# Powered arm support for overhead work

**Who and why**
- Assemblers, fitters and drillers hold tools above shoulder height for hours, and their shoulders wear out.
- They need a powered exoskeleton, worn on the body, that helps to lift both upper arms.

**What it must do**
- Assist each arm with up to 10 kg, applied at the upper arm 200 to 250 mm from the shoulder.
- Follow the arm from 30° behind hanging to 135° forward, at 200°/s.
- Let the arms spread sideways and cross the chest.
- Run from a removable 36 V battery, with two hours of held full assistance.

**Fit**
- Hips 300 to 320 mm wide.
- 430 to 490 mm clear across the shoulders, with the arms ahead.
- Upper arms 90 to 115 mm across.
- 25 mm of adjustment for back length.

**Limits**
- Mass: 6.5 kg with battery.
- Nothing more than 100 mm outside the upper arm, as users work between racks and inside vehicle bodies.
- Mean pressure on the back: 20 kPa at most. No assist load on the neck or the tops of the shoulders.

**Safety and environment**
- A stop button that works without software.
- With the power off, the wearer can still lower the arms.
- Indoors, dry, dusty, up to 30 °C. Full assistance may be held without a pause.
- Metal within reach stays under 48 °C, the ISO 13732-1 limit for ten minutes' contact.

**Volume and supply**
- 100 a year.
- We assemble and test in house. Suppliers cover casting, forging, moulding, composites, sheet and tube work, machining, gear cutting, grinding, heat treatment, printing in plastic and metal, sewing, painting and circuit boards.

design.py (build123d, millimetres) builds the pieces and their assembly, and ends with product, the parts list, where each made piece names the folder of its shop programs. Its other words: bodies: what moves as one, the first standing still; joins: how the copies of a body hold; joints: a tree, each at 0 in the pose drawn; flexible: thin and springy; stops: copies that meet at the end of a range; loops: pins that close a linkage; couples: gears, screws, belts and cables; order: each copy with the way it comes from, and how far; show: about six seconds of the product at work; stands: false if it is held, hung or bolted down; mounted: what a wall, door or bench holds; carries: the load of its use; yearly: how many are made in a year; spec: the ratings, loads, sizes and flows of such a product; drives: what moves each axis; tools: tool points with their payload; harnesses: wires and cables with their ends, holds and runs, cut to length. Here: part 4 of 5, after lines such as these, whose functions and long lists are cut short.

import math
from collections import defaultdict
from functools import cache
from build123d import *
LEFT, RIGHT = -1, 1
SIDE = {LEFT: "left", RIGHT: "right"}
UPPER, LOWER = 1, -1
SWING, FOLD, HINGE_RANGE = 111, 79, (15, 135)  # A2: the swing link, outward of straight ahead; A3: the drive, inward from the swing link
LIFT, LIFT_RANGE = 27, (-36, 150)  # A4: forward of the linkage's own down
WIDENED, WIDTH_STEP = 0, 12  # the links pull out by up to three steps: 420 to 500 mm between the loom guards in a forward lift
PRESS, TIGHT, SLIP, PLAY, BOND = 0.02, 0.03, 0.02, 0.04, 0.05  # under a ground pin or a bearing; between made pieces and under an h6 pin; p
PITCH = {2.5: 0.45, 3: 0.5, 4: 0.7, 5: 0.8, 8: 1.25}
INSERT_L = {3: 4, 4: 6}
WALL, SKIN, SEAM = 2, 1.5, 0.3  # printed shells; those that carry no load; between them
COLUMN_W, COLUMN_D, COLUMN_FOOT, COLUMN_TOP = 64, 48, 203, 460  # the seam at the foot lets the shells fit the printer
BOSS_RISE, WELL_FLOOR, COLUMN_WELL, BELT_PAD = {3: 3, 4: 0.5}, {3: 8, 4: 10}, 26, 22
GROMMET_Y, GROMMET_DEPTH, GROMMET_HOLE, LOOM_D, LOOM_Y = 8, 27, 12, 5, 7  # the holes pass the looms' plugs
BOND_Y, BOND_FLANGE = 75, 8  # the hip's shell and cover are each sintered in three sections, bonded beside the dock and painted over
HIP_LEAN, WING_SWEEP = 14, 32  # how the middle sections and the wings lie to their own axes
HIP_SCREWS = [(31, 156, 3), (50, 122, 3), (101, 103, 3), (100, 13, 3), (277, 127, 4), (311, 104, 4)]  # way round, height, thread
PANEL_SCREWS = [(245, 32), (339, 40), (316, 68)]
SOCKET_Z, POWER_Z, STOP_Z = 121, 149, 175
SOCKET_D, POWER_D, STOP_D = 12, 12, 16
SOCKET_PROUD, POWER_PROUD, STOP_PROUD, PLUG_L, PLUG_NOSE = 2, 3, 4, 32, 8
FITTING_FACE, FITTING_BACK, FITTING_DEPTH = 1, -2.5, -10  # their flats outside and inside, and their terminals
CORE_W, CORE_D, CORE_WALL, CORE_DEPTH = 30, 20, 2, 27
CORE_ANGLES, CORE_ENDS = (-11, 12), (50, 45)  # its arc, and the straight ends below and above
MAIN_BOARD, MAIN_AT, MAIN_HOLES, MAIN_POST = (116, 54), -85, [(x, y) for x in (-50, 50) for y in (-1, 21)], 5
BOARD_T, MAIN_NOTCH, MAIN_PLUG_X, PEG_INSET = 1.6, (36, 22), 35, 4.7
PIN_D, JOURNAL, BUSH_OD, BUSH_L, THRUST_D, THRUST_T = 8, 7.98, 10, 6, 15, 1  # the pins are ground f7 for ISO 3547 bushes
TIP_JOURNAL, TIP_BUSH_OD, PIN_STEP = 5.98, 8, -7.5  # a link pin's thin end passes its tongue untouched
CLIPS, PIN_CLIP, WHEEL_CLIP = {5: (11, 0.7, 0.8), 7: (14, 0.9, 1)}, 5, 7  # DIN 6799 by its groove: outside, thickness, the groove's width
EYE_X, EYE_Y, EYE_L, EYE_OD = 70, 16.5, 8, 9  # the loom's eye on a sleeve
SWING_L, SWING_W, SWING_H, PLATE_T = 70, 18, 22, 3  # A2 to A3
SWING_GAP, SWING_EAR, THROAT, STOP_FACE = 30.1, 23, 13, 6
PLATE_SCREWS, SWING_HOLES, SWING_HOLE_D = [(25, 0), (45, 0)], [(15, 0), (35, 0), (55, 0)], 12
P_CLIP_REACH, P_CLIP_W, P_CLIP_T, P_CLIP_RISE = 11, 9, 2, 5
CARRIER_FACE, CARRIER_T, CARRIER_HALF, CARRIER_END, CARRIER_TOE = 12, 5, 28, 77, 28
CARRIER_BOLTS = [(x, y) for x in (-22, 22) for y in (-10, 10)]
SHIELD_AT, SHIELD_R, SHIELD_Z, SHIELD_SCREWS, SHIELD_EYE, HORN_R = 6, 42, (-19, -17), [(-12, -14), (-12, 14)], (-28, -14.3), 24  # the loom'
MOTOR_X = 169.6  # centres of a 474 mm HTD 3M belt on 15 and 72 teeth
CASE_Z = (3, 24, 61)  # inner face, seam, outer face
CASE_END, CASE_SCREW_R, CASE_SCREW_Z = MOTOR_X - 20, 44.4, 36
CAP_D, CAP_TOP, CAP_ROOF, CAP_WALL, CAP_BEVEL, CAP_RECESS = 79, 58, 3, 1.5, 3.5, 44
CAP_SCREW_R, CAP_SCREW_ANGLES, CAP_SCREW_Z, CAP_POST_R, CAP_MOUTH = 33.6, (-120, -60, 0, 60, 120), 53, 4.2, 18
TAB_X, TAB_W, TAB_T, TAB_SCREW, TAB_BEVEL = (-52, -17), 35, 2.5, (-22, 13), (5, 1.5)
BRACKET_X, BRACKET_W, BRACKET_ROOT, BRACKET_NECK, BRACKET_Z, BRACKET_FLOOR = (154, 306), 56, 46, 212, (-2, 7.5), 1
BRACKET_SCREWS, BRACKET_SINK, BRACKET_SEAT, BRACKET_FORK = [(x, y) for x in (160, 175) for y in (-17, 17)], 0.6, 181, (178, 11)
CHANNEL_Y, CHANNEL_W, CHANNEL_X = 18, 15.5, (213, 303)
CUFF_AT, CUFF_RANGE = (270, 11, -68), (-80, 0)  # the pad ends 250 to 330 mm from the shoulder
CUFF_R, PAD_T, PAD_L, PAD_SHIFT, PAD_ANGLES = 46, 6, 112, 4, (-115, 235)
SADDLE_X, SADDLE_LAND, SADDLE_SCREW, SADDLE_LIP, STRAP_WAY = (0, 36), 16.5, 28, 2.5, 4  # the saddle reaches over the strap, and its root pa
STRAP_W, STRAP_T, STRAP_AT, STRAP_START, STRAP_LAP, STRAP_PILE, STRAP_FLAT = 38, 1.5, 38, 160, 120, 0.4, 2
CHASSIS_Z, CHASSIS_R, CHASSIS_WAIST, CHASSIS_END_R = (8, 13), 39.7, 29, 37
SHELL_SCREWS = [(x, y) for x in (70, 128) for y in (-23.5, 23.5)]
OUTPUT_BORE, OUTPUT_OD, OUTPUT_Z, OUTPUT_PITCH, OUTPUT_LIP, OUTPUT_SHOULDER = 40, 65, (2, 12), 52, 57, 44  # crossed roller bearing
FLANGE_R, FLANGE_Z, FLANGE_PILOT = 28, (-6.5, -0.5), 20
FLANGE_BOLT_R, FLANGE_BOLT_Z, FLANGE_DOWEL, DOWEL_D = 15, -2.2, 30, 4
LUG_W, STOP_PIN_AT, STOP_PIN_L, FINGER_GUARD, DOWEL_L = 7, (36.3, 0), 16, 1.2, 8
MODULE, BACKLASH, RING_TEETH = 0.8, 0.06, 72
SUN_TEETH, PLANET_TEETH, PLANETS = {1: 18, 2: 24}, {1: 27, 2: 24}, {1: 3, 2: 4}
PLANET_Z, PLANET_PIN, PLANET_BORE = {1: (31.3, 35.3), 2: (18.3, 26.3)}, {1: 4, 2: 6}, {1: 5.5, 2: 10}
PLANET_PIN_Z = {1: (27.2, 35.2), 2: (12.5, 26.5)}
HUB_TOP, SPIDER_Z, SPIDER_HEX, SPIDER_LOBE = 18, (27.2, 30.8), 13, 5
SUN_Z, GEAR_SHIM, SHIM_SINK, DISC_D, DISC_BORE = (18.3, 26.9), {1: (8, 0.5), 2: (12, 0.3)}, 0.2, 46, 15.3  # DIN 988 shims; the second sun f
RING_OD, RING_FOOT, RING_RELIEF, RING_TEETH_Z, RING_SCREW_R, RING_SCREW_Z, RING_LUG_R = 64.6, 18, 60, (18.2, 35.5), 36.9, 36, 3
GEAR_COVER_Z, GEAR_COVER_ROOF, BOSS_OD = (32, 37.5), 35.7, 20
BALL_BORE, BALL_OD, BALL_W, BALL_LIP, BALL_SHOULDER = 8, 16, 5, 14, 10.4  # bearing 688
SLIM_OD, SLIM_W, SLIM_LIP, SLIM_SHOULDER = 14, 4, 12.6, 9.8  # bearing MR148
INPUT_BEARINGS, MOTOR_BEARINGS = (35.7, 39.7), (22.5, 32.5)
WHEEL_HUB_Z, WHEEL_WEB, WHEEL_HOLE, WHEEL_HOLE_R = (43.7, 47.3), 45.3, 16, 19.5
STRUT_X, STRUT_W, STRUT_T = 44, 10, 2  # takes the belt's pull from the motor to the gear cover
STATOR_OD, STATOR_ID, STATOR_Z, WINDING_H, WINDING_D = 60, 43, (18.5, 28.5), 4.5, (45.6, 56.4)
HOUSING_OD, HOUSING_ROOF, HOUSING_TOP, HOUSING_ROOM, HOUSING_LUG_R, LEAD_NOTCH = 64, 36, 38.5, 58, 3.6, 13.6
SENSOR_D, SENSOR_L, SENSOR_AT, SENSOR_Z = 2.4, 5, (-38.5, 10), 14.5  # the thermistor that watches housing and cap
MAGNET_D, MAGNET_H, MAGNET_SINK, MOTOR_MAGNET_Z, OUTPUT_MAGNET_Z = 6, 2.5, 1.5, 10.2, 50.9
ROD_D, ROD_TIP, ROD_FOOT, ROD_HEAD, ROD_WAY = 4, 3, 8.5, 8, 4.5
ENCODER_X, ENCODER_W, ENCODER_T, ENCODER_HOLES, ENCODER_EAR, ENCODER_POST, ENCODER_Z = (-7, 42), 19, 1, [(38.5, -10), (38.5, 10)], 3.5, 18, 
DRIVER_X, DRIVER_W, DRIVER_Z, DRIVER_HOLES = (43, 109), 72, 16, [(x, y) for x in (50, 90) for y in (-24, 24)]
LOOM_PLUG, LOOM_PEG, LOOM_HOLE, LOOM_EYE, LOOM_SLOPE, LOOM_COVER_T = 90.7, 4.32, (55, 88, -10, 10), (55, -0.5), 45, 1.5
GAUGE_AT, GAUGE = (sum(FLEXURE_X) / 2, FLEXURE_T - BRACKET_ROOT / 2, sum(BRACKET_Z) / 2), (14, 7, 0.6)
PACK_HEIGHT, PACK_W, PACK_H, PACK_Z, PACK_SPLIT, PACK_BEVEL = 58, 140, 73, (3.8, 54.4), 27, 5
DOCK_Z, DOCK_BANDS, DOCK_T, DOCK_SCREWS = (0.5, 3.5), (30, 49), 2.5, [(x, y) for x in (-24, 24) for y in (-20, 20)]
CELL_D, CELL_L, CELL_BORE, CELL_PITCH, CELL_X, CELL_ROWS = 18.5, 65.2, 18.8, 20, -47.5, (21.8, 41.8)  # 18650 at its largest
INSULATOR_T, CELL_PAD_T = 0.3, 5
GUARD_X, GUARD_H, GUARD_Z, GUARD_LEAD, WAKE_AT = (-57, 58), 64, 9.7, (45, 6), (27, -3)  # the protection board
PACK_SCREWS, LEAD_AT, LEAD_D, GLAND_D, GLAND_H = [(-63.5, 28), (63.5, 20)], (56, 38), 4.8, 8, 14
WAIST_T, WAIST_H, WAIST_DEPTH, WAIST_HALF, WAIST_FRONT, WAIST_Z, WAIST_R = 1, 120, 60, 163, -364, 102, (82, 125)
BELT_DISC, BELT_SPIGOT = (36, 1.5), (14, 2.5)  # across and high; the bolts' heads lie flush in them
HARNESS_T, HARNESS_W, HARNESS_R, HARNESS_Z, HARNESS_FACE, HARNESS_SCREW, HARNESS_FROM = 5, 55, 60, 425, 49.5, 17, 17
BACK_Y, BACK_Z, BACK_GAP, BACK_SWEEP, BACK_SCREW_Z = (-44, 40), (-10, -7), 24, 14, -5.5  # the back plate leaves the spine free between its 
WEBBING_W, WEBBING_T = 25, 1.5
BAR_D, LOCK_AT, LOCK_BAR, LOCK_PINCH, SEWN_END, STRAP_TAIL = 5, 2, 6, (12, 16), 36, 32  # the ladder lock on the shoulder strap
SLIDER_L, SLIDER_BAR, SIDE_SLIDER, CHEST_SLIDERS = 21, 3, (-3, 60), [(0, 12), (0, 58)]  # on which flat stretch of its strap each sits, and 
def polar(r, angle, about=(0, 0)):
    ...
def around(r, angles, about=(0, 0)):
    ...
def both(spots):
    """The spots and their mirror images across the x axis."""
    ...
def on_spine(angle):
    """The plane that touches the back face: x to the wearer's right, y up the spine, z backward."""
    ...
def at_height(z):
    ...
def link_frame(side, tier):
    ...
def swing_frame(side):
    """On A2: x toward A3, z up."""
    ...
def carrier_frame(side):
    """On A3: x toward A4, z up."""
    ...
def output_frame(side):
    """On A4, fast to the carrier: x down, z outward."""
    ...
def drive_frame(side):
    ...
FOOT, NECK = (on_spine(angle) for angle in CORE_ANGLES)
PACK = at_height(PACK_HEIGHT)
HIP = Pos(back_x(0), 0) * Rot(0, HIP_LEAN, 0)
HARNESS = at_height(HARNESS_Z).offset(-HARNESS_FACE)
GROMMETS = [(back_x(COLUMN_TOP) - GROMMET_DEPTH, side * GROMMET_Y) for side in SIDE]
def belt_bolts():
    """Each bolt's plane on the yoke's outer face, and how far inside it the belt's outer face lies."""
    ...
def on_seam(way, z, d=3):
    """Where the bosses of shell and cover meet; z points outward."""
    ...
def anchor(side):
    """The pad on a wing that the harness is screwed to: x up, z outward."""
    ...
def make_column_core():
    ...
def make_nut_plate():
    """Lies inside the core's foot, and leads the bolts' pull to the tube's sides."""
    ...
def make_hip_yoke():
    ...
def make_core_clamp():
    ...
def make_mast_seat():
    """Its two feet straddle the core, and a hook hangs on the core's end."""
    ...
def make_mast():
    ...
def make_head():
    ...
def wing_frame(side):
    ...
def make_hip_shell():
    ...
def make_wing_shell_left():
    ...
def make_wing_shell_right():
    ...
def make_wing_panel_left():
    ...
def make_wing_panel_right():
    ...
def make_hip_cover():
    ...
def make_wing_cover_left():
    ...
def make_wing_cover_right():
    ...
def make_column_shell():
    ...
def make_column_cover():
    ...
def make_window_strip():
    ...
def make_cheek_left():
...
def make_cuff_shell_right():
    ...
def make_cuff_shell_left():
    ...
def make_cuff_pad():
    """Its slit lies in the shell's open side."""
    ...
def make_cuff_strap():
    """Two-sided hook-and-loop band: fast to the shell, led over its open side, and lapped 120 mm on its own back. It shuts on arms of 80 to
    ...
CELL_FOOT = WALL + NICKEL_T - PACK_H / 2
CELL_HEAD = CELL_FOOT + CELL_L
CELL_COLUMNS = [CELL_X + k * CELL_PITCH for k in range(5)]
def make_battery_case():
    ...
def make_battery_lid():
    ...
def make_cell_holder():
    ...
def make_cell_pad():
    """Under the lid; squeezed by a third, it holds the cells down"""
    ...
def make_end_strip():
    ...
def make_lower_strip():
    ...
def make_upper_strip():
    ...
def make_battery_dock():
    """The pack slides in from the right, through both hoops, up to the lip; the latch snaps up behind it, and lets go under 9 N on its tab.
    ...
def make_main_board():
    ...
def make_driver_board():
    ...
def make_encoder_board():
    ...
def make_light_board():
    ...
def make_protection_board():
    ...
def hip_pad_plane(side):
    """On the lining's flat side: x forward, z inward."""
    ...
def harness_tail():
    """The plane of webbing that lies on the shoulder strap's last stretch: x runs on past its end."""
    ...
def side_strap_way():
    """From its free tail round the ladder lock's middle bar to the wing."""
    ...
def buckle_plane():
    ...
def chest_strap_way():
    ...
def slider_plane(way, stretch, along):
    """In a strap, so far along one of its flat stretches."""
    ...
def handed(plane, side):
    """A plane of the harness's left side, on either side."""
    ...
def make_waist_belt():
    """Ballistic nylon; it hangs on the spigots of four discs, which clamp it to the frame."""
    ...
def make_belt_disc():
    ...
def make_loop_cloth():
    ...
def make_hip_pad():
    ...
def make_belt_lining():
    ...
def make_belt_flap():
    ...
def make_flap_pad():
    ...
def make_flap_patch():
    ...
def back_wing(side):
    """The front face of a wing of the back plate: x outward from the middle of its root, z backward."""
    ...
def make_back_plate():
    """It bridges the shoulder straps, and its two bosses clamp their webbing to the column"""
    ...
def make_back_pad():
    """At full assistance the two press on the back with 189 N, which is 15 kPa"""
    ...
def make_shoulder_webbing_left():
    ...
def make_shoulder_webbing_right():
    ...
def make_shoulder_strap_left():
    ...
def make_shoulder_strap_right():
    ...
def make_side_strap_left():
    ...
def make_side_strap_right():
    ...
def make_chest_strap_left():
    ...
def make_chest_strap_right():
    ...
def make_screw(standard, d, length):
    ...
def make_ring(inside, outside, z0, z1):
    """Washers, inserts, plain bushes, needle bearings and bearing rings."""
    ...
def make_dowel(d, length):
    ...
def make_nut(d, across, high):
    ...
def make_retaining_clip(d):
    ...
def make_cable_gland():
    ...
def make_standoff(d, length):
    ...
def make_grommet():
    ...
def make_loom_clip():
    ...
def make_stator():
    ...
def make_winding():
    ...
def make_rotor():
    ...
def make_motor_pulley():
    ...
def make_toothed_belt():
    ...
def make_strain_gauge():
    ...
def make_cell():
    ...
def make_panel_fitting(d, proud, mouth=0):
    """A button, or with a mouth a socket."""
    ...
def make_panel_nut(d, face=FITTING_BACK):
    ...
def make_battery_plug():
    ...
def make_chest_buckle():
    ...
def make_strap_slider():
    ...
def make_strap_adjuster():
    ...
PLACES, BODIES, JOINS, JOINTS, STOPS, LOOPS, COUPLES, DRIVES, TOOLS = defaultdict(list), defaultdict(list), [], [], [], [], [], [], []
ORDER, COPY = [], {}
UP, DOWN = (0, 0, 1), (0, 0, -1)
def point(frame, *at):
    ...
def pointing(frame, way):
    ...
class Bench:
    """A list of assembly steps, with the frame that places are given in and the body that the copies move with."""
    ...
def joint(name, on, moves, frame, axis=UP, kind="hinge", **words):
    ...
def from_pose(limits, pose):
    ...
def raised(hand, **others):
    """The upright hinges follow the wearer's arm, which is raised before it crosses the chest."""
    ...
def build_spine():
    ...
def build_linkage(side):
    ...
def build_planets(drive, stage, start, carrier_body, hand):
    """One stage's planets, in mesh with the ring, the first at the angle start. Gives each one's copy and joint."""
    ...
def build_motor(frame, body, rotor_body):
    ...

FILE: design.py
def build_drive(side):
    hand = SIDE[side]
    fixed, arm, middle, fast, rotor = (f"{hand} {word}" for word in ("carrier", "drive", "first carrier", "input shaft", "rotor"))
    drive = Bench(drive_frame(side), arm)
    output = drive.on(guard_frame(side), fixed)
    ratio = {stage: 1 + RING_TEETH / SUN_TEETH[stage] for stage in PLANETS}
    hub_angle = side * (MID_LIFT - LIFT) + 45
    middle_angle = 180 / SUN_TEETH[2] + hub_angle * ratio[2]

    chassis = COPY["chassis", side] = drive.put("Chassis")
    drive.put("Stop pin", [STOP_PIN_AT], FLANGE_Z[0] + FINGER_GUARD + 0.5, DOWN, join=(chassis, "press"))
    drive.bearing(0, chassis, fixed, "Output bearing", UP)
    hub = Bench(output.frame, fixed)
    carrier = hub.put("Output carrier")
    hub.put("Second planet pin", around(ORBIT[2], range(45, 360, 90)), PLANET_PIN_Z[2][0], join=(carrier, "press"))
    hub.put("Dowel", [polar(FLANGE_BOLT_R, FLANGE_DOWEL)], OUTPUT_Z[0] - 4, DOWN, join=(carrier, "press"))
    drive.take(f"{hand} output carrier", hub)
    ring = drive.put("Ring gear")
    slow = build_planets(drive, 2, hub_angle, fixed, hand)
    spider = Bench(drive.frame * Rot(0, 0, middle_angle), middle)
    sun = spider.put("Second sun")
    spider.put("Thrust disc", z=SUN_Z[1])
    plate = spider.put("First carrier", join=(sun, "press"))
    spider.put("Planet bush", z=SHIM_SEATS[0], way=DOWN, join=(sun, "press"))
    spider.put("Planet bush", z=SHIM_SEATS[1] - 4, join=(sun, "press"))
    spider.put("First planet pin", around(ORBIT[1], range(0, 360, 120)), PLANET_PIN_Z[1][0], join=(plate, "press"))
    drive.on(body=middle).put("Shim 4", z=HUB_TOP)
    drive.take(middle, spider)
    drive.on(body=middle).put("Shim 4", z=SHIM_SEATS[1])
    quick = build_planets(drive, 1, middle_angle, middle, hand)
    COPY["driver", side] = drive.put("Driver board", z=DRIVER_Z)
    drive.put("Button screw M3x8", DRIVER_HOLES, DRIVER_Z + BOARD_T)
    cover = Bench(drive.frame, arm)
    lid = cover.put("Gear cover")
    rings = [cover.bearing(z, lid, fast, "Input bearing") for z in INPUT_BEARINGS[::-1]]
    turning = cover.on(body=fast).at(Rot(0, 0, middle_angle * ratio[1]))
    shaft = turning.put("Input shaft", way=DOWN)
    JOINS.extend([inner, shaft, "press"] for inner in rings)
    wheel = turning.put("Belt wheel", join=(shaft, "press"))
    turning.clip("Retaining clip", WHEEL_HUB_Z[1], shaft, 90)
    drive.take(f"{hand} gear cover", cover)
    drive.put("Cap screw M3x30", RING_SCREWS, RING_SCREW_Z)
    stem = output.put("Encoder rod", travel=50)
    output.under("Nut M3", z=OUTPUT_Z[1])
    output.put("Encoder magnet", z=OUTPUT_MAGNET_Z, join=(stem, "glue"))

    end = drive.at(Pos(*MOTOR))
    motor, stator, magnets, pulley = build_motor(end.frame, arm, rotor)
    drive.take(f"{hand} motor", motor)
    end.under("Button screw M3x10", HOUSING_SCREWS, CHASSIS_Z[0])
    beneath = end.at(Rot(0, 0, 180))
    COPY["motor encoder", side], COPY["winding", side] = beneath.put("Encoder board", z=ENCODER_Z - ENCODER_T, way=DOWN), stator[1]
    beneath.under("Button screw M2.5x5", ENCODER_HOLES, ENCODER_Z - ENCODER_T)
    belt = drive.put("Toothed belt", in_place="wound")  # endless: looped over the pulley, slid onto the wheel and tensioned by the motor's slots
    drive.put("Belt strut", z=HOUSING_TOP)
    drive.put("Button screw M3x8", [(STRUT_X, 0), (MOTOR_X - CAP_SCREW_R, 0)], HOUSING_TOP + STRUT_T)
    drive.put("Encoder post", ENCODER_HOLES, GEAR_COVER_Z[1])
    deck = GEAR_COVER_Z[1] + ENCODER_POST + ENCODER_T
    COPY["output encoder", side] = drive.under("Encoder board", z=deck, way=DOWN)
    drive.put("Button screw M2.5x5", ENCODER_HOLES, deck)
    lever = Bench(drive.frame, arm)
    bracket = COPY["bracket", side] = lever.put("Cuff bracket")
    COPY["gauge", side] = lever.at(Pos(GAUGE_AT) * Rot(-90, 0, 0)).put("Strain gauge", way=(0, 1, 0), join=(bracket, "glue"))
    drive.take(f"{hand} bracket", lever, DOWN)
    drive.under("Button screw M4x12", BRACKET_SCREWS, BRACKET_SINK)
    end.put("Motor cap", travel=50)
    end.put("Cap screw M3x20", CAP_SCREWS, CAP_SCREW_Z)

    COPY["inner shell", side] = drive.put("Inner shell", way=DOWN)
    drive.under("Button screw M3x10", SHELL_SCREWS[2:], CASE_Z[0])
    drive.put("Insert M3", SHELL_BOLTS, CASE_Z[1], travel=45, join=(COPY["inner shell", side], "press"))
    drive.put("Outer shell", travel=50)
    drive.put("Cap screw M3x16", SHELL_BOLTS, CASE_SCREW_Z)
    end.put("Cap tab")
    end.put("Button screw M3x6", both([TAB_SCREW]), CAP_TOP + TAB_T)
    output.put("Output flange", way=DOWN)
    output.under("Cap screw M4x12", FLANGE_BOLTS, FLANGE_BOLT_Z)

    clevis = Bench(carrier_frame(side), fixed)
    mount = clevis.put(f"Drive carrier {hand}")
    clevis.bushes(SWING_EAR, mount)
    drive.take(fixed, clevis, DOWN)
    output.on(output_frame(side)).under("Countersunk screw M4x10", CARRIER_BOLTS, FLANGE_Z[0] - CARRIER_T + 0.07)

    cuff = Bench(drive.frame * Pos(CUFF_AT[0], side * CUFF_AT[1], CUFF_AT[2]), f"{hand} cuff")
    shell = cuff.put(f"Cuff shell {hand}")
    clamps = [(CUFF_AT[0] + SADDLE_SCREW, y) for y in (-CHANNEL_Y, CHANNEL_Y)]
    cuff.on(drive.frame).put("Insert M4", clamps, BRACKET_Z[0], join=(shell, "press"))
    for piece, x in (("Cuff pad", PAD_SHIFT), ("Cuff strap", STRAP_AT)):
        cuff.at(Rot(0, 0, 90 - 90 * side)).put(piece, [(side * x, 0)], way=(side, 0, 0), travel=PAD_L, join=(shell, "glue"))
    drive.take(cuff.body, cuff, DOWN)
    washer = drive.on(body=cuff.body).put("Washer M4", clamps, BRACKET_FLOOR)
    drive.on(body=cuff.body).put("Cap screw M4x10", clamps, BRACKET_FLOOR + 0.8)

    there = Bench(swing_frame(side) * Pos(SWING_L, 0), f"{hand} swing link", ORDER)
    there.on(clevis.frame).take(arm, drive, (1, 0, 0), 45)
    COPY["set screw", side] = there.swing_pin(fixed, 180 + side * FOLD, -side)

    fold = joint(f"{hand} fold", there.body, fixed, there.frame, (0, 0, side), range=from_pose(HINGE_RANGE, FOLD), holds_by="hand", **raised(hand, swing=20, blade=-30))  # the wearer's arm guides it
    STOPS.extend({"joint": fold, "at": at, "between": [mount, COPY["block", side]]} for at in from_pose(HINGE_RANGE, FOLD))
    lift = joint(f"{hand} lift", fixed, arm, drive.frame * Pos(0, 0, sum(OUTPUT_Z) / 2), (0, 0, side), range=from_pose(LIFT_RANGE, LIFT))
    joint(f"{hand} arm length", arm, cuff.body, drive.frame * Pos(CUFF_AT[0], 0), (1, 0, 0), "slide", range=CUFF_RANGE, holds_by=[washer, bracket])
    joint(middle, fixed, middle, drive.frame * Pos(0, 0, SPIDER_Z[0]))
    joint(fast, arm, fast, drive.frame * Pos(0, 0, INPUT_BEARINGS[1]))
    joint(rotor, arm, rotor, end.frame * Pos(0, 0, MOTOR_BEARINGS[1]))
    spin = {2: RING_TEETH / PLANET_TEETH[2], 1: ratio[2] * RING_TEETH / PLANET_TEETH[1]}
    COUPLES.extend({"follows": name, "drive": lift, "ratio": side * spin[stage], "between": [copy, ring]} for stage, wheels in ((2, slow), (1, quick)) for copy, name in wheels)
    COUPLES.extend([{"follows": middle, "drive": slow[0][1], "ratio": -PLANET_TEETH[2] / SUN_TEETH[2], "between": [sun, slow[0][0]]},
                    {"follows": fast, "drive": quick[0][1], "ratio": -ratio[1] * ratio[2] / spin[1], "between": [shaft, quick[0][0]]},
                    {"follows": rotor, "drive": fast, "between": [pulley, wheel], "belt": belt}])
    # 0.375 N m x 96 x 0.8 holds 10 kg at the longest setting, with 14 W of loss in the winding; the driver limits the motor to its rated 0.5 N m; 4,000 rpm at 36 V
    DRIVES.append({"joint": lift, "by": [stator[0], magnets], "rated": 28.8, "peak": 38, "speed": 250})
    TOOLS.append({"on": shell, "at": point(cuff.frame, 0, 0, 0), "payload_kg": 10})


def clip_frame(side):
    """On the swing link's upper plate; the loom passes on the side toward the wearer."""
    return swing_frame(side) * Pos(*PLATE_SCREWS[0], SWING_H / 2 + PLATE_T) * Rot(0, 0, 90 - 90 * side)


def guard_frame(side):
    """On A4, fast to the carrier: x toward the middle of the lift."""
    return output_frame(side) * Rot(0, 0, side * MID_LIFT)


def close_loom(side):
    """Cover and guard go on once the loom is plugged in."""
    drive, guard = Bench(drive_frame(side), f"{SIDE[side]} drive", ORDER), Bench(guard_frame(side), f"{SIDE[side]} carrier", ORDER)
    COPY["loom cover", side] = drive.put("Loom cover", way=DOWN, travel=20)
    drive.under("Button screw M3x12", SHELL_SCREWS[:2], CASE_Z[0] - LOOM_COVER_T, travel=20)
    COPY["guard", side] = guard.put("Loom guard", way=DOWN, travel=20)
    guard.under("Countersunk screw M3x12", SHIELD_SCREWS, SHIELD_Z[0] + 0.14, travel=20)


def build_hip():
    world, shell, cover = Bench(Location(), "frame", ORDER), Bench(Location(), "frame"), Bench(Location(), "frame")
    back, front, wings = shell.on(HIP).put("Hip shell"), cover.on(HIP).put("Hip cover"), {}
    shell.on(PACK).put("Insert M4", DOCK_SCREWS, DOCK_Z[0], join=(back, "press"))
    for side in SIDE:
        outward = (*polar(1, side * (90 + WING_SWEEP)), 0)
        wings[side] = cover.on(wing_frame(side)).put(f"Wing cover {SIDE[side]}", way=outward, join=(front, "glue"))
        outer = shell.on(wing_frame(side)).put(f"Wing shell {SIDE[side]}", way=outward, join=(back, "glue"))
        shell.on(anchor(side)).put("Insert M4", join=(outer, "press"))
    for piece, z, d in (("Battery socket", SOCKET_Z, SOCKET_D), ("Mode button", POWER_Z, POWER_D), ("Stop button", STOP_Z, STOP_D)):
        shell.on(at_height(z)).put(piece)
        shell.on(at_height(z)).put(f"Panel nut M{d}", way=DOWN)
    screws = [(on_seam(side * way, z, d), d) for way, z, d in HIP_SCREWS for side in SIDE]
    for plane, d in screws:
        cover.on(plane).put(f"Insert M{d}", join=(front if abs(plane.origin.Y) < BOND_Y else wings[math.copysign(1, plane.origin.Y)], "press"))
    world.take("hip shell", shell, (1, 0, 0), 240)
    world.take("hip cover", cover, (-1, 0, 0), 240)
    for plane, d in screws:
        world.on(plane).put(f"Cap screw M{d}x{WELL_FLOOR[d] + INSERT_L[d]}", z=WELL_FLOOR[d])
    for side in SIDE:
        panel, planes = Bench(Location(), "frame"), [on_seam(-side * way, z) for way, z in PANEL_SCREWS]
        plate = panel.put(f"Wing panel {SIDE[side]}")
        for plane in planes:
            panel.on(plane).under("Insert M3", join=(plate, "press"))
        world.take(f"{SIDE[side]} wing panel", panel, (0, side, 0))
        for plane in planes:
            world.on(plane).under("Cap screw M3x12", z=-WELL_FLOOR[3])
    world.on(PACK).put("Battery dock")
    world.on(PACK).put("Countersunk screw M4x8", DOCK_SCREWS, DOCK_Z[1] - 0.07, travel=60)


def build_harness():
    world, waist = Bench(Location(), "frame", ORDER), Bench(Location(), "frame")
    belt = waist.put("Waist belt")
    waist.put("Loop cloth", way=(-1, 0, 0), join=(belt, "sew"))
    world.take("belt", waist, (-1, 0, 0), 260)
    for (plane, face), length in zip(belt_bolts(), (25, 16) * 2):
        world.on(plane).under("Belt disc", z=face - WAIST_T)
        world.on(plane).under(f"Countersunk screw M5x{length}", z=face - WAIST_T - BELT_DISC[1] + 0.15)
    lining = world.put("Belt lining", join=(belt, "glue"), in_place="opened")  # stuck in over the discs
    for side in SIDE:
        world.on(hip_pad_plane(side)).put("Hip pad", join=(lining, "glue"))
    flap = world.put("Belt flap", way=(-1, 0, 0), join=(belt, "sew"))  # sewn to the belt's right end; its hooks close on the loop cloth
    world.put("Flap patch", way=(-1, 0, 0), join=(world.put("Flap pad", way=(-1, 0, 0), join=(flap, "sew")), "sew"))
    for side, hand in SIDE.items():
        lock = world.on(handed(harness_tail(), side)).put("Strap adjuster", [(LOCK_AT, 0)], travel=10)
        webbing = world.put(f"Shoulder webbing {hand}", join=(lock, "sew"), in_place="threaded")
        world.put(f"Shoulder strap {hand}", join=(webbing, "sew"), in_place="threaded")
        slider = world.on(handed(slider_plane(side_strap_way(), *SIDE_SLIDER), side)).put("Strap slider", travel=10)
        JOINS.append([slider, world.put(f"Side strap {hand}", join=(lock, "tie"), in_place="threaded"), "tie"])  # hitched round the lock's bar, where its pull pinches its tail
        world.on(anchor(side)).put("Wide washer M4", z=WEBBING_T)
        world.on(anchor(side)).put("Button screw M4x8", z=WEBBING_T + 1)
    back, screws = Bench(HARNESS, "frame"), [(side * HARNESS_SCREW, 0) for side in SIDE]
    plate = back.put("Back plate")
    for side in SIDE:
        back.at(back_wing(side)).under("Back pad", join=(plate, "glue"))
    world.on(HARNESS).take("back plate", back, DOWN, 20)
    world.on(HARNESS).under("Wide washer M4", screws, BACK_SCREW_Z, travel=15)
    world.on(HARNESS).under("Button screw M4x12", screws, BACK_SCREW_Z - 1, travel=20)
    buckle = world.on(buckle_plane()).put("Chest buckle")
    for side, hand in SIDE.items():
        sliders = [world.on(handed(slider_plane(chest_strap_way(), *spot), side)).put("Strap slider", travel=10) for spot in CHEST_SLIDERS]
        strap = world.put(f"Chest strap {hand}", join=(f"Shoulder webbing {hand}-1", "sew"), in_place="threaded")
        JOINS.extend([fitting, strap, "tie"] for fitting in (buckle, *sliders))


def build_pack():
    block, pack, lid = (Bench(PACK, "frame") for _ in range(3))
    upright = Rot(-90, 0, 0)
    holder = block.put("Cell holder")
    front = [block.at(upright).under("Cell", [(x, -CELL_ROWS[0])], CELL_HEAD, travel=70, join=(holder, "glue")) for x in CELL_COLUMNS]
    back = [block.at(upright).put("Cell", [(x, -CELL_ROWS[1])], CELL_FOOT, travel=70, join=(holder, "glue")) for x in CELL_COLUMNS]
    for x, down, up in zip(CELL_COLUMNS, front, back):
        block.at(upright).under("Insulating ring", [(x, -CELL_ROWS[0])], CELL_FOOT + INSULATOR_T, join=(down, "glue"))
        block.at(upright).put("Insulating ring", [(x, -CELL_ROWS[1])], CELL_HEAD - INSULATOR_T, join=(up, "glue"))
    board = block.put("Protection board", [(0, CELL_FOOT + CELL_L / 2)], GUARD_Z, DOWN, join=(holder, "glue"))
    strips = [("Lower strip", k, CELL_FOOT, [front[k], back[k]]) for k in range(5)] + [("End strip", 0, CELL_HEAD, front[:1])]
    for piece, k, y, cells in strips + [("Upper strip", k, CELL_HEAD, [back[k - 1], *front[k:k + 1]]) for k in range(1, 6)]:
        up = math.copysign(1, y)
        strip = block.at(Plane((CELL_X + k * CELL_PITCH, y, GUARD_Z), (-up, 0, 0), (0, up, 0)).location).put(piece, join=(board, "solder"))
        JOINS.extend([strip, cell, "weld"] for cell in cells)
    case = pack.put("Battery case")
    screws = [(x, -z) for x, z in PACK_SCREWS]
    pack.at(upright).put("Insert M3", screws, PACK_SPLIT, join=(case, "press"))
    pack.take("cells", block, (0, 1, 0), 80)
    cap = lid.put("Battery lid")
    lid.at(upright).under("Cell pad", z=PACK_H / 2 - WALL, join=(cap, "glue"))
    for piece, way in (("Cable gland", UP), ("Gland nut", DOWN)):
        lid.at(upright).put(piece, [(LEAD_AT[0], -LEAD_AT[1])], PACK_H / 2, way)
    pack.take("battery lid", lid, (0, 1, 0))
    pack.at(upright).put("Button screw M3x8", screws, PACK_SPLIT + 4)
    Bench(PACK, "frame", ORDER).take("battery", pack, (1, 0, 0), 160)
    JOINS.append([case, "Battery dock-1", "snap"])
    Bench(at_height(SOCKET_Z), "frame", ORDER).put("Battery plug", z=FITTING_FACE + SOCKET_PROUD, join=("Battery socket-1", "press"))  # it latches, and lets go when its sleeve is pulled


build_spine()
for each in SIDE:
    build_linkage(each)
    build_drive(each)
for each in SIDE:
    close_loom(each)
build_hip()
build_harness()
build_pack()


# ---------------------------------------------------------------- wiring
# Pack, 36 V, 4 A and 10 A peak: ten cells, protection board (8 A fuse), "Pack lead", socket, "Supply", main board J1 (7 A fuse).
# Drive rails, 36 V, 2 A and 5 A peak each: main board Q1 and Q2 in series, 5 A fuses, J2 and J3, "arm loom" with CAN on a twisted pair, driver board J1.
# 12 V, 30 mA, for the gates, and 3.3 V, 0.4 A at most: step-down converters on each driver board and on the main board.
# Stop button (two normally closed contacts with a common pin, in the gate circuits of Q1 and Q2; the controller reads it too) and mode button (it switches on; held, it switches off): "Buttons", main board J4.
# Charge, mode and faults: four lamps behind the column's window, "Lights", main board J5, and a sounder on the main board.
# Motor, 4.1 A and 5.5 A peak: "motor leads", driver J2; the thermistors of winding and housing: "thermistor leads", driver J6. Encoders: their own cables, driver J3 and J4. Force gauge: "gauge leads", driver J5.
# There are no brakes and no fans: without power the drives follow the arm, and thermistors in the winding, in the motor's housing and on the driver limit the heat. The plug parts the pack from it all.
LIGHT_NETS = ("+3V3", "GND", "LAMP1", "LAMP2", "LAMP3", "LAMP4")
BUTTON_NETS = ("STOP_A", "GND", "STOP_B", "MODE", "MODE_FEED")
ENCODER_NETS, COLOURS = ("+3V3", "GND", "CS", "SCK", "MISO", "MOSI"), ("red", "black", "white", "yellow", "green", "blue")


def socket(board, ref, **words):
    return {"board": board, "ref": ref, **words}


def terminal(copy, by, frame, at, out, row, pitch, **words):
    return {"on": copy, "by": by, "at": point(frame, *at), "out": pointing(frame, out), "row": pointing(frame, row), "pitch": pitch, **words}


def hold(copy, frame, at, along=(1, 0, 0)):
    return {"by": copy, "at": point(frame, *at), "along": pointing(frame, along)}


def one_to_one(nets, size, amps, colours=COLOURS):
    return [[net, f"a.{pin}", f"b.{pin}", f"{size} {colour}", amps] for pin, (net, colour) in enumerate(zip(nets, colours), 1)]


def arm_loom(side):
    """Made complete with both plugs: they pass the core and the column's top, and every hold opens. The loops on both sides of the link's eye keep what wider links need."""
    hand, y = SIDE[side], side * LOOM_Y
    aside = 1.5  # past the nut plate and the seat's hook
    core = [point(FOOT.location, y, -CORE_ENDS[0], aside - CORE_DEPTH),
            *(point(on_spine(angle).location, y, 0, -CORE_DEPTH - aside * max(-1, min(angle / 9, 1))) for angle in range(CORE_ANGLES[0], 16, 5))]
    sleeve = link_frame(side, UPPER) * Rot(90 - 90 * side, 0, 0)
    closed_by = lambda copy, *place: {**hold(copy, *place), "after": copy}
    return {"name": f"{hand} arm loom", "after": COPY["set screw", RIGHT],
            "ends": {"a": socket("Main board-1", "J2" if side == LEFT else "J3", keyed="each lies on its own side of the core"), "b": socket(COPY["driver", side], "J1")},
            "holds": {"neck": hold(f"Grommet-{1 + (side > 0)}", Location(), (*GROMMETS[side > 0], COLUMN_TOP - 1), UP), "link": hold(COPY["upper", side], sleeve, (EYE_X, EYE_Y, 0)),
                      "swing": hold(COPY["clip", side], clip_frame(side), (0, P_CLIP_REACH, P_CLIP_RISE), (side, 0, 0)),
                      "carrier": closed_by(COPY["guard", side], guard_frame(side), (SHIELD_EYE[0], 0, SHIELD_EYE[1])),
                      "arm": closed_by(COPY["loom cover", side], drive_frame(side) * LOOM_WAY.location, (0, 0, 0), UP)},
            "runs": [{"via": ["a", 403, *core, "neck", 148 - WIDENED / 2, "link", 138 + WIDENED / 2, "swing", 105, "carrier", 86, "arm", 24, "b"], "cover": "braid"}],
            "wires": [[f"{hand.upper()}_36V>+36V", "a.3", "b.1", "AWG20 red silicone", 2], ["GND", "a.4", "b.2", "AWG20 black silicone", 2]],
            "cables": [{"kind": "1x2x0.14 twisted pair robot cable", "d": 2.4, "from": "a", "to": "b", "cores": [["CANH", "1", "3", "yellow", 0.05], ["CANL", "2", "4", "green", 0.05]]}]}


def drive_wiring(side):
    hand, drive, driver = SIDE[side], drive_frame(side), COPY["driver", side]
    lead = lambda name, a, b, wires, length=0, *way, **words: {"name": f"{hand} {name}", "after": COPY["output encoder", side], "ends": {"a": socket(driver, a, keyed="by its length", **words), "b": b},
                                                    "runs": [["a", length, *(point(drive, *spot) for spot in way), "b"]], "wires": wires}
    spi = lambda select: one_to_one([f"{select}>CS" if net == "CS" else net for net in ENCODER_NETS], "AWG28", 0.02)
    coils = terminal(COPY["winding", side], "lead", drive, (MOTOR_X - WINDING_D[1] / 2, 0, DRIVER_Z + 0.8), (-1, 0, 0), (0, -1, 0), 3)
    heat = terminal(COPY["winding", side], "lead", drive, (*polar(WINDING_D[1] / 2, 169, MOTOR), DRIVER_Z - 0.6), (-1, 0, 0), (0, 1, 0), 1)
    case = terminal(COPY["case thermistor", f"{hand} drive"], "lead", drive * Pos(*MOTOR), (*SENSOR_AT, SENSOR_Z + SENSOR_L), UP, (0, 1, 0), 1)
    gauge = terminal(COPY["gauge", side], "lead", drive * Pos(GAUGE_AT), (0, GAUGE[2], 0), (0, 1, 0), (1, 0, 0), 1.5)
    return [lead("motor leads", "J2", coils, one_to_one("UVW", "AWG18 silicone", 4.1, COLOURS[3:]), 26, amps=8.5),
            {"name": f"{hand} thermistor leads", "after": COPY["output encoder", side], "ends": {"a": socket(driver, "J6", keyed="by its length"), "b": heat, "c": case},
             "runs": [["a", 55, "b"], ["a", 45, "c"]],
             "wires": [*one_to_one(("WINDING", "GND"), "AWG28", 0.01), ["CASE", "a.3", "c.1", "AWG28 white", 0.01], ["GND", "a.4", "c.2", "AWG28 black", 0.01]]},
            lead("motor encoder cable", "J3", socket(COPY["motor encoder", side], "J1"), spi("CS_MOTOR"), 45, (122, 16, 19), (115, 7, 11)),
            lead("output encoder cable", "J4", socket(COPY["output encoder", side], "J1"), spi("CS_OUTPUT"), 45, (56, -8, 46)),
            {**lead("gauge leads", "J5", gauge, one_to_one(("+3V3", "GND", "GAUGE_P", "GAUGE_N"), "AWG28", 0.01), after=f"@{hand} bracket"), "after": COPY["gauge", side],
             "holds": {"chassis": {**hold("glue", drive, (138, -18, CHASSIS_Z[0] - 1.3)), "on": COPY["chassis", side], "after": f"@{hand} bracket"},
                       "bracket": {**hold("glue", drive, (BRACKET_SEAT, -3.5, BRACKET_Z[1] - 2.7)), "on": COPY["bracket", side]}},
             "runs": [["a", 40, *(point(drive, *spot) for spot in ((119, -13, 18), (121, -10, 10), (129, -13, 6.5))), "chassis", 50, point(drive, 154, -7, 4), "bracket", 25, "b"]]}]


def hip_wiring():
    foot, inlet = FOOT.location, at_height(SOCKET_Z).location
    behind = lambda copy, z, side: terminal(copy, "solder", at_height(z).location, (0, 0, FITTING_DEPTH), (side, 0, -0.6), (0, 1, 0), 4)
    fork = {"at": point(foot, 22, 8, -18), "along": pointing(foot, (0, 1, 0))}
    plug = terminal("Battery socket-1", "push-pull 2", inlet, (0, 0, FITTING_FACE + SOCKET_PROUD + PLUG_L), UP, (0, 1, 0), 2, drawn="Battery plug-1", amps=15, mm2=1, fitted_in_place=True)
    return [{"name": "Supply", "after": "Panel nut M16-1", "ends": {"a": socket("Main board-1", "J1", after="@hip shell"), "b": behind("Battery socket-1", SOCKET_Z, LEFT)},
             "runs": [["a", 80, "b"]], "wires": one_to_one(("GND", "PACK"), "AWG18 silicone", 4, COLOURS[1::-1])},
            {"name": "Buttons", "after": "Panel nut M16-1", "holds": {"y": fork}, "runs": [["a", 80, "y", 55, "stop"], ["y", 30, "mode"]],
             "ends": {"a": socket("Main board-1", "J4", after="@hip shell"), "stop": behind("Stop button-1", STOP_Z, RIGHT), "mode": behind("Mode button-1", POWER_Z, RIGHT)},
             "wires": [[net, f"a.{pin}", end, f"AWG26 {colour}", 0.01]
                       for pin, net, end, colour in zip(range(1, 6), BUTTON_NETS, ("stop.1", "stop.2", "stop.3", "mode.1", "mode.2"), COLOURS)]},
            {"name": "Lights", "after": COPY["light screw"], "ends": {"a": socket("Main board-1", "J5", after="@column shell"), "b": socket("Light board-1", "J1")},
             "holds": {"core": {**hold("tape", FOOT.location, (CORE_W / 2 + 1.6, 20, -CORE_DEPTH), (0, 1, 0)), "on": "Column core-1", "after": "@column shell"}},
             "runs": [{"via": ["a", 80, "core", 92, "b"], "cover": "tape"}], "wires": one_to_one(LIGHT_NETS, "AWG28", 0.02)},
            {"name": "Pack lead", "after": "@cells", "ends": {"a": socket("Protection board-1", "J1", out=pointing(PACK.location, UP)), "b": {**plug, "after": "Battery plug-1"}},
             "holds": {"lid": {**hold("Cable gland-1", PACK.location, (LEAD_AT[0], PACK_H / 2 + GLAND_H / 2, LEAD_AT[1]), (0, 1, 0)), "after": "@battery lid"}},
             "runs": [["a", 58, "lid", 100, "b"]],
             "cables": [{"kind": "2x0.75 silicone cable", "d": LEAD_D, "from": "a", "to": "b", "cores": [["PACK_N", "1", "1", "black", 4], ["PACK", "2", "2", "red", 4]]}]}]


def copies(piece, shape):
    return [place * shape for place in PLACES[piece]]


if __name__ == "__main__":
    assembly = Compound(children=[
        *copies("Hip yoke", make_hip_yoke()),  # Hip yoke
        *copies("Column core", make_column_core()),  # Column core
        *copies("Nut plate", make_nut_plate()),  # Nut plate
        *copies("Mast seat", make_mast_seat()),  # Mast seat
        *copies("Core clamp", make_core_clamp()),  # Core clamp
        *copies("Button screw M4x30", make_screw("ISO7380", 4, 30)),  # Button screw M4x30
        *copies("Main board post", make_standoff(3, MAIN_POST)),  # Main board post
        *copies("Main board", make_main_board()),  # Main board
        *copies("Button screw M3x5", make_screw("ISO7380", 3, 5)),  # Button screw M3x5
        *copies("Column cover", make_column_cover()),  # Column cover
        *copies("Column shell", make_column_shell()),  # Column shell
        *copies("Insert M3", make_ring(3, 4, -INSERT_L[3], 0)),  # Insert M3
        *copies("Insert M4", make_ring(4, 5, -INSERT_L[4], 0)),  # Insert M4
        *copies("Window strip", make_window_strip()),  # Window strip
        *copies("Grommet", make_grommet()),  # Grommet
        *copies("Light board", make_light_board()),  # Light board
        *copies("Cap screw M3x30", make_screw("ISO4762", 3, 30)),  # Cap screw M3x30
        *copies("Head", make_head()),  # Head
        *copies("Mast", make_mast()),  # Mast
        *copies("Countersunk screw M5x20", make_screw("ISO10642", 5, 20)),  # Countersunk screw M5x20
        *copies("Countersunk screw M5x16", make_screw("ISO10642", 5, 16)),  # Countersunk screw M5x16
        *copies("Cheek left", make_cheek_left()),  # Cheek left
        *copies("Button screw M5x14", make_screw("ISO7380", 5, 14)),  # Button screw M5x14
        *copies("Cap screw M5x16", make_screw("ISO4762", 5, 16)),  # Cap screw M5x16
        *copies("Cheek right", make_cheek_right()),  # Cheek right
        *copies("Washer M5", make_ring(5.3, 10, 0, 1)),  # Washer M5
        *copies("Button screw M5x20", make_screw("ISO7380", 5, 20)),  # Button screw M5x20
        *copies("Shoulder link", make_shoulder_link()),  # Shoulder link
        *copies("Link end", make_link_end()),  # Link end
        *copies("Hinge bush", make_ring(JOURNAL + PLAY, BUSH_OD, -BUSH_L, 0)),  # Hinge bush
        *copies("Tip bush", make_ring(TIP_JOURNAL + PLAY, TIP_BUSH_OD, -BUSH_L, 0)),  # Tip bush
        *copies("Link sleeve", make_link_sleeve()),  # Link sleeve
        *copies("Thrust washer", make_ring(PIN_D + 0.2, THRUST_D, 0, THRUST_T)),  # Thrust washer
        *copies("Link pin", make_link_pin()),  # Link pin
        *copies("Pin clip", make_retaining_clip(PIN_CLIP)),  # Pin clip
        *copies("Retaining clip", make_retaining_clip(WHEEL_CLIP)),  # Retaining clip
        *copies("Button screw M3x10", make_screw("ISO7380", 3, 10)),  # Button screw M3x10
        *copies("Shoulder fork left", make_shoulder_fork_left()),  # Shoulder fork left
        *copies("Swing block", make_swing_block()),  # Swing block
        *copies("Dowel", make_dowel(DOWEL_D, DOWEL_L)),  # Dowel
        *copies("Swing plate", make_swing_plate()),  # Swing plate
        *copies("Button screw M4x12", make_screw("ISO7380", 4, 12)),  # Button screw M4x12
        *copies("Swing pin", make_swing_pin()),  # Swing pin
        *copies("Set screw M4x5", make_screw("ISO4026", 4, 5)),  # Set screw M4x5
        *copies("Wide washer M4", make_ring(4.3, 12, 0, 1)),  # Wide washer M4
        *copies("Button screw M4x8", make_screw("ISO7380", 4, 8)),  # Button screw M4x8
        *copies("Chassis", make_chassis()),  # Chassis
        *copies("Stop pin", make_dowel(DOWEL_D, STOP_PIN_L)),  # Stop pin
        *copies("Output bearing outer ring", make_ring(OUTPUT_PITCH + 0.1, OUTPUT_OD, *OUTPUT_Z)),  # Output bearing outer ring
        *copies("Output bearing inner ring", make_ring(OUTPUT_BORE, OUTPUT_PITCH, *OUTPUT_Z)),  # Output bearing inner ring
        *copies("Output carrier", make_output_carrier()),  # Output carrier
        *copies("Second planet pin", make_dowel(PLANET_PIN[2], PLANET_PIN_Z[2][1] - PLANET_PIN_Z[2][0])),  # Second planet pin
        *copies("Ring gear", make_ring_gear()),  # Ring gear
        *copies("Second planet", make_second_planet()),  # Second planet
        *copies("Needle bearing", make_ring(PLANET_PIN[2] + PLAY, PLANET_BORE[2], 0, 8)),  # Needle bearing
        *copies("Second sun", make_second_sun()),  # Second sun
        *copies("Shim 4", make_ring(PLANET_PIN[1] + 0.1, GEAR_SHIM[1][0], 0, GEAR_SHIM[1][1])),  # Shim 4
        *copies("Shim 6", make_ring(PLANET_PIN[2] + 0.1, GEAR_SHIM[2][0], 0, GEAR_SHIM[2][1])),  # Shim 6
        *copies("Thrust disc", make_thrust_disc()),  # Thrust disc
        *copies("First carrier", make_first_carrier()),  # First carrier
        *copies("First planet pin", make_dowel(PLANET_PIN[1], PLANET_PIN_Z[1][1] - PLANET_PIN_Z[1][0])),  # First planet pin
        *copies("Planet bush", make_ring(PLANET_PIN[1] + PLAY, PLANET_BORE[1], 0, 4)),  # Planet bush
        *copies("First planet", make_first_planet()),  # First planet

        *copies("Gear cover", make_gear_cover()),  # Gear cover
        *copies("Input bearing outer ring", make_ring(SLIM_SHOULDER + 0.3, SLIM_OD, 0, SLIM_W)),  # Input bearing outer ring
        *copies("Input bearing inner ring", make_ring(BALL_BORE, SLIM_SHOULDER + 0.2, 0, SLIM_W)),  # Input bearing inner ring
        *copies("Ball bearing outer ring", make_ring(10.7, BALL_OD, 0, BALL_W)),  # Ball bearing outer ring
        *copies("Ball bearing inner ring", make_ring(BALL_BORE, 10.6, 0, BALL_W)),  # Ball bearing inner ring
        *copies("Input shaft", make_input_shaft()),  # Input shaft
        *copies("Pulley spacer", make_pulley_spacer()),  # Pulley spacer
        *copies("Belt wheel", make_belt_wheel()),  # Belt wheel
        *copies("Encoder rod", make_encoder_rod()),  # Encoder rod
        *copies("Nut M3", make_nut(3, 5.5, 2.4)),  # Nut M3
        *copies("Encoder magnet", make_dowel(MAGNET_D, MAGNET_H)),  # Encoder magnet
        *copies("Motor housing", make_motor_housing()),  # Motor housing
        *copies("Stator", make_stator()),  # Stator
        *copies("Winding", make_winding()),  # Winding
        *copies("Case thermistor", make_dowel(SENSOR_D, SENSOR_L)),  # Case thermistor
        *copies("Bearing spacer", make_bearing_spacer()),  # Bearing spacer
        *copies("Motor shaft", make_motor_shaft()),  # Motor shaft
        *copies("Rotor bell", make_rotor_bell()),  # Rotor bell
        *copies("Rotor", make_rotor()),  # Rotor
        *copies("Motor pulley", make_motor_pulley()),  # Motor pulley
        *copies("Wide washer M3", make_ring(3.2, 12, 0, 0.8)),  # Wide washer M3
        *copies("Button screw M3x8", make_screw("ISO7380", 3, 8)),  # Button screw M3x8
        *copies("Encoder board", make_encoder_board()),  # Encoder board
        *copies("Button screw M2.5x5", make_screw("ISO7380", 2.5, 5)),  # Button screw M2.5x5
        *copies("Strain gauge", make_strain_gauge()),  # Strain gauge
        *copies("Driver board", make_driver_board()),  # Driver board
        *copies("Toothed belt", make_toothed_belt()),  # Toothed belt
        *copies("Belt strut", make_belt_strut()),  # Belt strut
        *copies("Encoder post", make_standoff(2.5, ENCODER_POST)),  # Encoder post
        *copies("Motor cap", make_motor_cap()),  # Motor cap
        *copies("Cap screw M3x20", make_screw("ISO4762", 3, 20)),  # Cap screw M3x20
        *copies("Inner shell", make_inner_shell()),  # Inner shell
        *copies("Outer shell", make_outer_shell()),  # Outer shell
        *copies("Cap screw M3x16", make_screw("ISO4762", 3, 16)),  # Cap screw M3x16
        *copies("Cap tab", make_cap_tab()),  # Cap tab
        *copies("Button screw M3x6", make_screw("ISO7380", 3, 6)),  # Button screw M3x6
        *copies("Output flange", make_output_flange()),  # Output flange
        *copies("Cap screw M4x12", make_screw("ISO4762", 4, 12)),  # Cap screw M4x12
        *copies("Drive carrier left", make_drive_carrier_left()),  # Drive carrier left
        *copies("Countersunk screw M4x10", make_screw("ISO10642", 4, 10)),  # Countersunk screw M4x10
        *copies("Loom clip", make_loom_clip()),  # Loom clip
        *copies("Cap screw M4x10", make_screw("ISO4762", 4, 10)),  # Cap screw M4x10
        *copies("Cuff bracket", make_cuff_bracket()),  # Cuff bracket
        *copies("Cuff shell left", make_cuff_shell_left()),  # Cuff shell left
        *copies("Cuff shell right", make_cuff_shell_right()),  # Cuff shell right
        *copies("Cuff pad", make_cuff_pad()),  # Cuff pad
        *copies("Cuff strap", make_cuff_strap()),  # Cuff strap
        *copies("Washer M4", make_ring(4.3, 9, 0, 0.8)),  # Washer M4
        *copies("Shoulder fork right", make_shoulder_fork_right()),  # Shoulder fork right
        *copies("Drive carrier right", make_drive_carrier_right()),  # Drive carrier right
        *copies("Loom cover", make_loom_cover()),  # Loom cover
        *copies("Loom guard", make_loom_guard()),  # Loom guard
        *copies("Countersunk screw M3x12", make_screw("ISO10642", 3, 12)),  # Countersunk screw M3x12
        *copies("Button screw M3x12", make_screw("ISO7380", 3, 12)),  # Button screw M3x12
        *copies("Hip shell", make_hip_shell()),  # Hip shell
        *copies("Hip cover", make_hip_cover()),  # Hip cover
        *copies("Wing cover left", make_wing_cover_left()),  # Wing cover left
        *copies("Wing shell left", make_wing_shell_left()),  # Wing shell left
        *copies("Wing cover right", make_wing_cover_right()),  # Wing cover right
        *copies("Wing shell right", make_wing_shell_right()),  # Wing shell right
        *copies("Battery socket", make_panel_fitting(SOCKET_D, SOCKET_PROUD, PLUG_NOSE)),  # Battery socket
        *copies("Panel nut M12", make_panel_nut(SOCKET_D)),  # Panel nut M12
        *copies("Mode button", make_panel_fitting(POWER_D, POWER_PROUD)),  # Mode button
        *copies("Stop button", make_panel_fitting(STOP_D, STOP_PROUD)),  # Stop button
        *copies("Panel nut M16", make_panel_nut(STOP_D)),  # Panel nut M16
        *copies("Cap screw M3x12", make_screw("ISO4762", 3, 12)),  # Cap screw M3x12
        *copies("Cap screw M4x16", make_screw("ISO4762", 4, 16)),  # Cap screw M4x16
        *copies("Wing panel left", make_wing_panel_left()),  # Wing panel left
        *copies("Wing panel right", make_wing_panel_right()),  # Wing panel right
        *copies("Battery dock", make_battery_dock()),  # Battery dock
        *copies("Countersunk screw M4x8", make_screw("ISO10642", 4, 8)),  # Countersunk screw M4x8
        *copies("Waist belt", make_waist_belt()),  # Waist belt
        *copies("Belt disc", make_belt_disc()),  # Belt disc
        *copies("Belt lining", make_belt_lining()),  # Belt lining
        *copies("Countersunk screw M5x25", make_screw("ISO10642", 5, 25)),  # Countersunk screw M5x25
        *copies("Loop cloth", make_loop_cloth()),  # Loop cloth
        *copies("Hip pad", make_hip_pad()),  # Hip pad
        *copies("Belt flap", make_belt_flap()),  # Belt flap
        *copies("Flap pad", make_flap_pad()),  # Flap pad
        *copies("Flap patch", make_flap_patch()),  # Flap patch
        *copies("Back plate", make_back_plate()),  # Back plate
        *copies("Back pad", make_back_pad()),  # Back pad
        *copies("Shoulder strap left", make_shoulder_strap_left()),  # Shoulder strap left
        *copies("Shoulder webbing left", make_shoulder_webbing_left()),  # Shoulder webbing left
        *copies("Button screw M4x10", make_screw("ISO7380", 4, 10)),  # Button screw M4x10
        *copies("Side strap left", make_side_strap_left()),  # Side strap left
        *copies("Strap adjuster", make_strap_adjuster()),  # Strap adjuster
        *copies("Strap slider", make_strap_slider()),  # Strap slider
        *copies("Chest strap left", make_chest_strap_left()),  # Chest strap left
        *copies("Chest buckle", make_chest_buckle()),  # Chest buckle
        *copies("Shoulder strap right", make_shoulder_strap_right()),  # Shoulder strap right
        *copies("Shoulder webbing right", make_shoulder_webbing_right()),  # Shoulder webbing right
        *copies("Side strap right", make_side_strap_right()),  # Side strap right
        *copies("Chest strap right", make_chest_strap_right()),  # Chest strap right
        *copies("Cell holder", make_cell_holder()),  # Cell holder
        *copies("Cell", make_cell()),  # Cell
        *copies("Insulating ring", make_ring(10, CELL_D - 0.5, 0, INSULATOR_T)),  # Insulating ring
        *copies("Protection board", make_protection_board()),  # Protection board
        *copies("Lower strip", make_lower_strip()),  # Lower strip
        *copies("End strip", make_end_strip()),  # End strip
        *copies("Upper strip", make_upper_strip()),  # Upper strip
        *copies("Battery case", make_battery_case()),  # Battery case
        *copies("Battery lid", make_battery_lid()),  # Battery lid
        *copies("Cell pad", make_cell_pad()),  # Cell pad
        *copies("Cable gland", make_cable_gland()),  # Cable gland
        *copies("Gland nut", make_panel_nut(GLAND_D, -WALL)),  # Gland nut
        *copies("Battery plug", make_battery_plug()),  # Battery plug
    ])

ALLOY, HARD_ALLOY, GEAR_STEEL, STAINLESS, NYLON = "aluminium 6061-T6", "aluminium 7075-T6", "alloy steel 42CrMo4", "stainless steel 303", "PA12"
PADDING = "foam"  # bought faced with cloth; it only cushions, and the fabric that it is sewn to carries the load
BRIGHT, BLACK_METAL, BLACK, CLOTH, GREY, DARK_GREY = "aluminium", "#1d1e22 anodised", "#1b1c20 plastic", "#17171d fabric", "#666e75 paint", "#3f4248 paint"
TORQUE_MOTOR = "frameless torque motor 60 x 10, bore 33, 0.5 N m, 1.5 N m peak, 48 V, with thermistor"
LINED_STEEL = "mild steel strip with sintered bronze and PTFE lining"
SLIM_BEARING = "shielded ball bearing MR148, 8 x 14 x 4"
CROSSED_ROLLER = "sealed crossed roller bearing, bore 40, outside 65, 10 wide"
FORK_METAL = "titanium Ti-6Al-4V", "#85837f anodised"  # 7075 would leave the forks' worst notch too little margin against fatigue


def made(folder, material, finish, **words):
    return {"folder": folder, "material": material, "finish": finish, **words}


def unit(name, material, finish, grams, **words):
    return {"bought": name, "material": material, "finish": finish, "grams": grams, **words}


def thread(d, start, end, pitch=None, male=False):
    return {"male": male, "d": d, "pitch": pitch or PITCH[d], "from": [0, 0, start], "to": [0, 0, end]}


def both_arms(**moves):
    return {f"{hand} {axis}": value for hand in SIDE.values() for axis, value in moves.items()}


product = {
    "name": "Powered shoulder-assist exoskeleton",
    "yearly": 100,
    "pieces": {
        "Hip yoke": made("hip_yoke", ALLOY, BRIGHT),
        "Column core": made("column_core", ALLOY, BRIGHT),
        "Nut plate": made("nut_plate", HARD_ALLOY, BRIGHT),
        "Mast seat": made("mast_seat", HARD_ALLOY, BLACK_METAL),
        "Core clamp": made("core_clamp", HARD_ALLOY, BRIGHT),
        "Main board": made("main_board", "FR4", "green plastic"),
        "Column cover": made("column_cover", NYLON, GREY),
        "Column shell": made("column_shell", NYLON, GREY),
        "Window strip": made("window_strip", "acrylic", "#1f3238 plastic"),
        "Light board": made("light_board", "FR4", "green plastic"),
        "Head": made("head", ALLOY, BLACK_METAL),
        "Mast": made("mast", HARD_ALLOY, BLACK_METAL),
        "Cheek left": made("cheek_left", HARD_ALLOY, BRIGHT),
        "Cheek right": made("cheek_right", HARD_ALLOY, BRIGHT),
        "Shoulder link": made("shoulder_link", HARD_ALLOY, BRIGHT),
        "Link end": made("link_end", HARD_ALLOY, BRIGHT),
        "Link sleeve": made("link_sleeve", NYLON, BLACK),
        "Link pin": made("link_pin", "stainless steel 420", "stainless steel"),
        "Shoulder fork left": made("shoulder_fork_left", *FORK_METAL),
        "Swing block": made("swing_block", HARD_ALLOY, BLACK_METAL),
        "Swing plate": made("swing_plate", HARD_ALLOY, BRIGHT),
        "Swing pin": made("swing_pin", "stainless steel 420", "stainless steel"),
        "Chassis": made("chassis", HARD_ALLOY, BRIGHT),
        "Output carrier": made("output_carrier", HARD_ALLOY, BRIGHT),
        "Ring gear": made("ring_gear", GEAR_STEEL, "steel"),
        "Second planet": made("second_planet", GEAR_STEEL, "steel"),
        "Second sun": made("second_sun", GEAR_STEEL, "steel"),
        "Thrust disc": made("thrust_disc", "spring steel", "steel"),
        "First carrier": made("first_carrier", HARD_ALLOY, BRIGHT),
        "First planet": made("first_planet", GEAR_STEEL, "steel"),
        "Gear cover": made("gear_cover", ALLOY, BRIGHT),
        "Input shaft": made("input_shaft", GEAR_STEEL, "steel"),
        "Pulley spacer": made("pulley_spacer", STAINLESS, "stainless steel"),
        "Belt wheel": made("belt_wheel", HARD_ALLOY, BRIGHT),
        "Encoder rod": made("encoder_rod", STAINLESS, "stainless steel", threads=[thread(ROD_TIP, ROD_FOOT, OUTPUT_Z[1] + 1, male=True)]),
        "Motor housing": made("motor_housing", ALLOY, BRIGHT),
        "Bearing spacer": made("bearing_spacer", STAINLESS, "stainless steel"),
        "Motor shaft": made("motor_shaft", STAINLESS, "stainless steel"),
        "Rotor bell": made("rotor_bell", HARD_ALLOY, BRIGHT),
        "Encoder board": made("encoder_board", "FR4", "green plastic"),
        "Driver board": made("driver_board", "FR4", "green plastic"),
        "Belt strut": made("belt_strut", ALLOY, BRIGHT),
        "Motor cap": made("motor_cap", ALLOY, BRIGHT),
        "Inner shell": made("inner_shell", NYLON, GREY),
        "Outer shell": made("outer_shell", NYLON, GREY),
        "Cap tab": made("cap_tab", ALLOY, BRIGHT),
        "Output flange": made("output_flange", HARD_ALLOY, BRIGHT),
        "Drive carrier left": made("drive_carrier_left", HARD_ALLOY, BRIGHT),
        "Cuff bracket": made("cuff_bracket", HARD_ALLOY, BLACK_METAL),
        "Cuff shell left": made("cuff_shell_left", NYLON, BLACK),
        "Cuff shell right": made("cuff_shell_right", NYLON, BLACK),
        "Cuff pad": made("cuff_pad", "foam", CLOTH),
        "Cuff strap": made("cuff_strap", "fabric", "#33373f fabric"),
        "Shoulder fork right": made("shoulder_fork_right", *FORK_METAL),
        "Drive carrier right": made("drive_carrier_right", HARD_ALLOY, BRIGHT),
        "Loom cover": made("loom_cover", NYLON, GREY),
        "Loom guard": made("loom_guard", NYLON, BLACK),
        "Hip shell": made("hip_shell", NYLON, GREY),
        "Hip cover": made("hip_cover", NYLON, GREY),
        "Wing cover left": made("wing_cover_left", NYLON, GREY),
        "Wing shell left": made("wing_shell_left", NYLON, GREY),
        "Wing cover right": made("wing_cover_right", NYLON, GREY),
        "Wing shell right": made("wing_shell_right", NYLON, GREY),
        "Wing panel left": made("wing_panel_left", NYLON, DARK_GREY),
        "Wing panel right": made("wing_panel_right", NYLON, DARK_GREY),
        "Battery dock": made("battery_dock", NYLON, BLACK),
        "Waist belt": made("waist_belt", "fabric", CLOTH),
        "Belt disc": made("belt_disc", ALLOY, BLACK_METAL),
        "Belt lining": made("belt_lining", PADDING, CLOTH),
        "Loop cloth": made("loop_cloth", "fabric", CLOTH),
        "Hip pad": made("hip_pad", PADDING, CLOTH),
        "Belt flap": made("belt_flap", "fabric", CLOTH),
        "Flap pad": made("flap_pad", PADDING, CLOTH),
        "Flap patch": made("flap_patch", "fabric", CLOTH),
        "Back plate": made("back_plate", NYLON, BLACK),
        "Back pad": made("back_pad", PADDING, CLOTH),
        "Shoulder strap left": made("shoulder_strap_left", PADDING, CLOTH),
        "Shoulder webbing left": made("shoulder_webbing_left", "fabric", CLOTH),
        "Side strap left": made("side_strap_left", "fabric", CLOTH),
        "Chest strap left": made("chest_strap_left", "fabric", CLOTH),
        "Shoulder strap right": made("shoulder_strap_right", PADDING, CLOTH),
        "Shoulder webbing right": made("shoulder_webbing_right", "fabric", CLOTH),
        "Side strap right": made("side_strap_right", "fabric", CLOTH),
        "Chest strap right": made("chest_strap_right", "fabric", CLOTH),
        "Cell holder": made("cell_holder", NYLON, BLACK),
        "Protection board": made("protection_board", "FR4", "green plastic"),
        "Lower strip": made("lower_strip", "steel DC01", "nickel"),
        "End strip": made("end_strip", "steel DC01", "nickel"),
        "Upper strip": made("upper_strip", "steel DC01", "nickel"),
        "Battery case": made("battery_case", NYLON, "#2f343a paint"),
        "Battery lid": made("battery_lid", NYLON, "#2f343a paint"),
        "Cell pad": made("cell_pad", "foam", BLACK),
        "Ball bearing inner ring": {"bought": "BEARING 688"},
        "Ball bearing outer ring": {"bought": "BEARING 688"},
        "Battery plug": unit("push-pull cable plug, 2 poles, 60 V 15 A", "PA6", "#1f6fc4 plastic", 8),
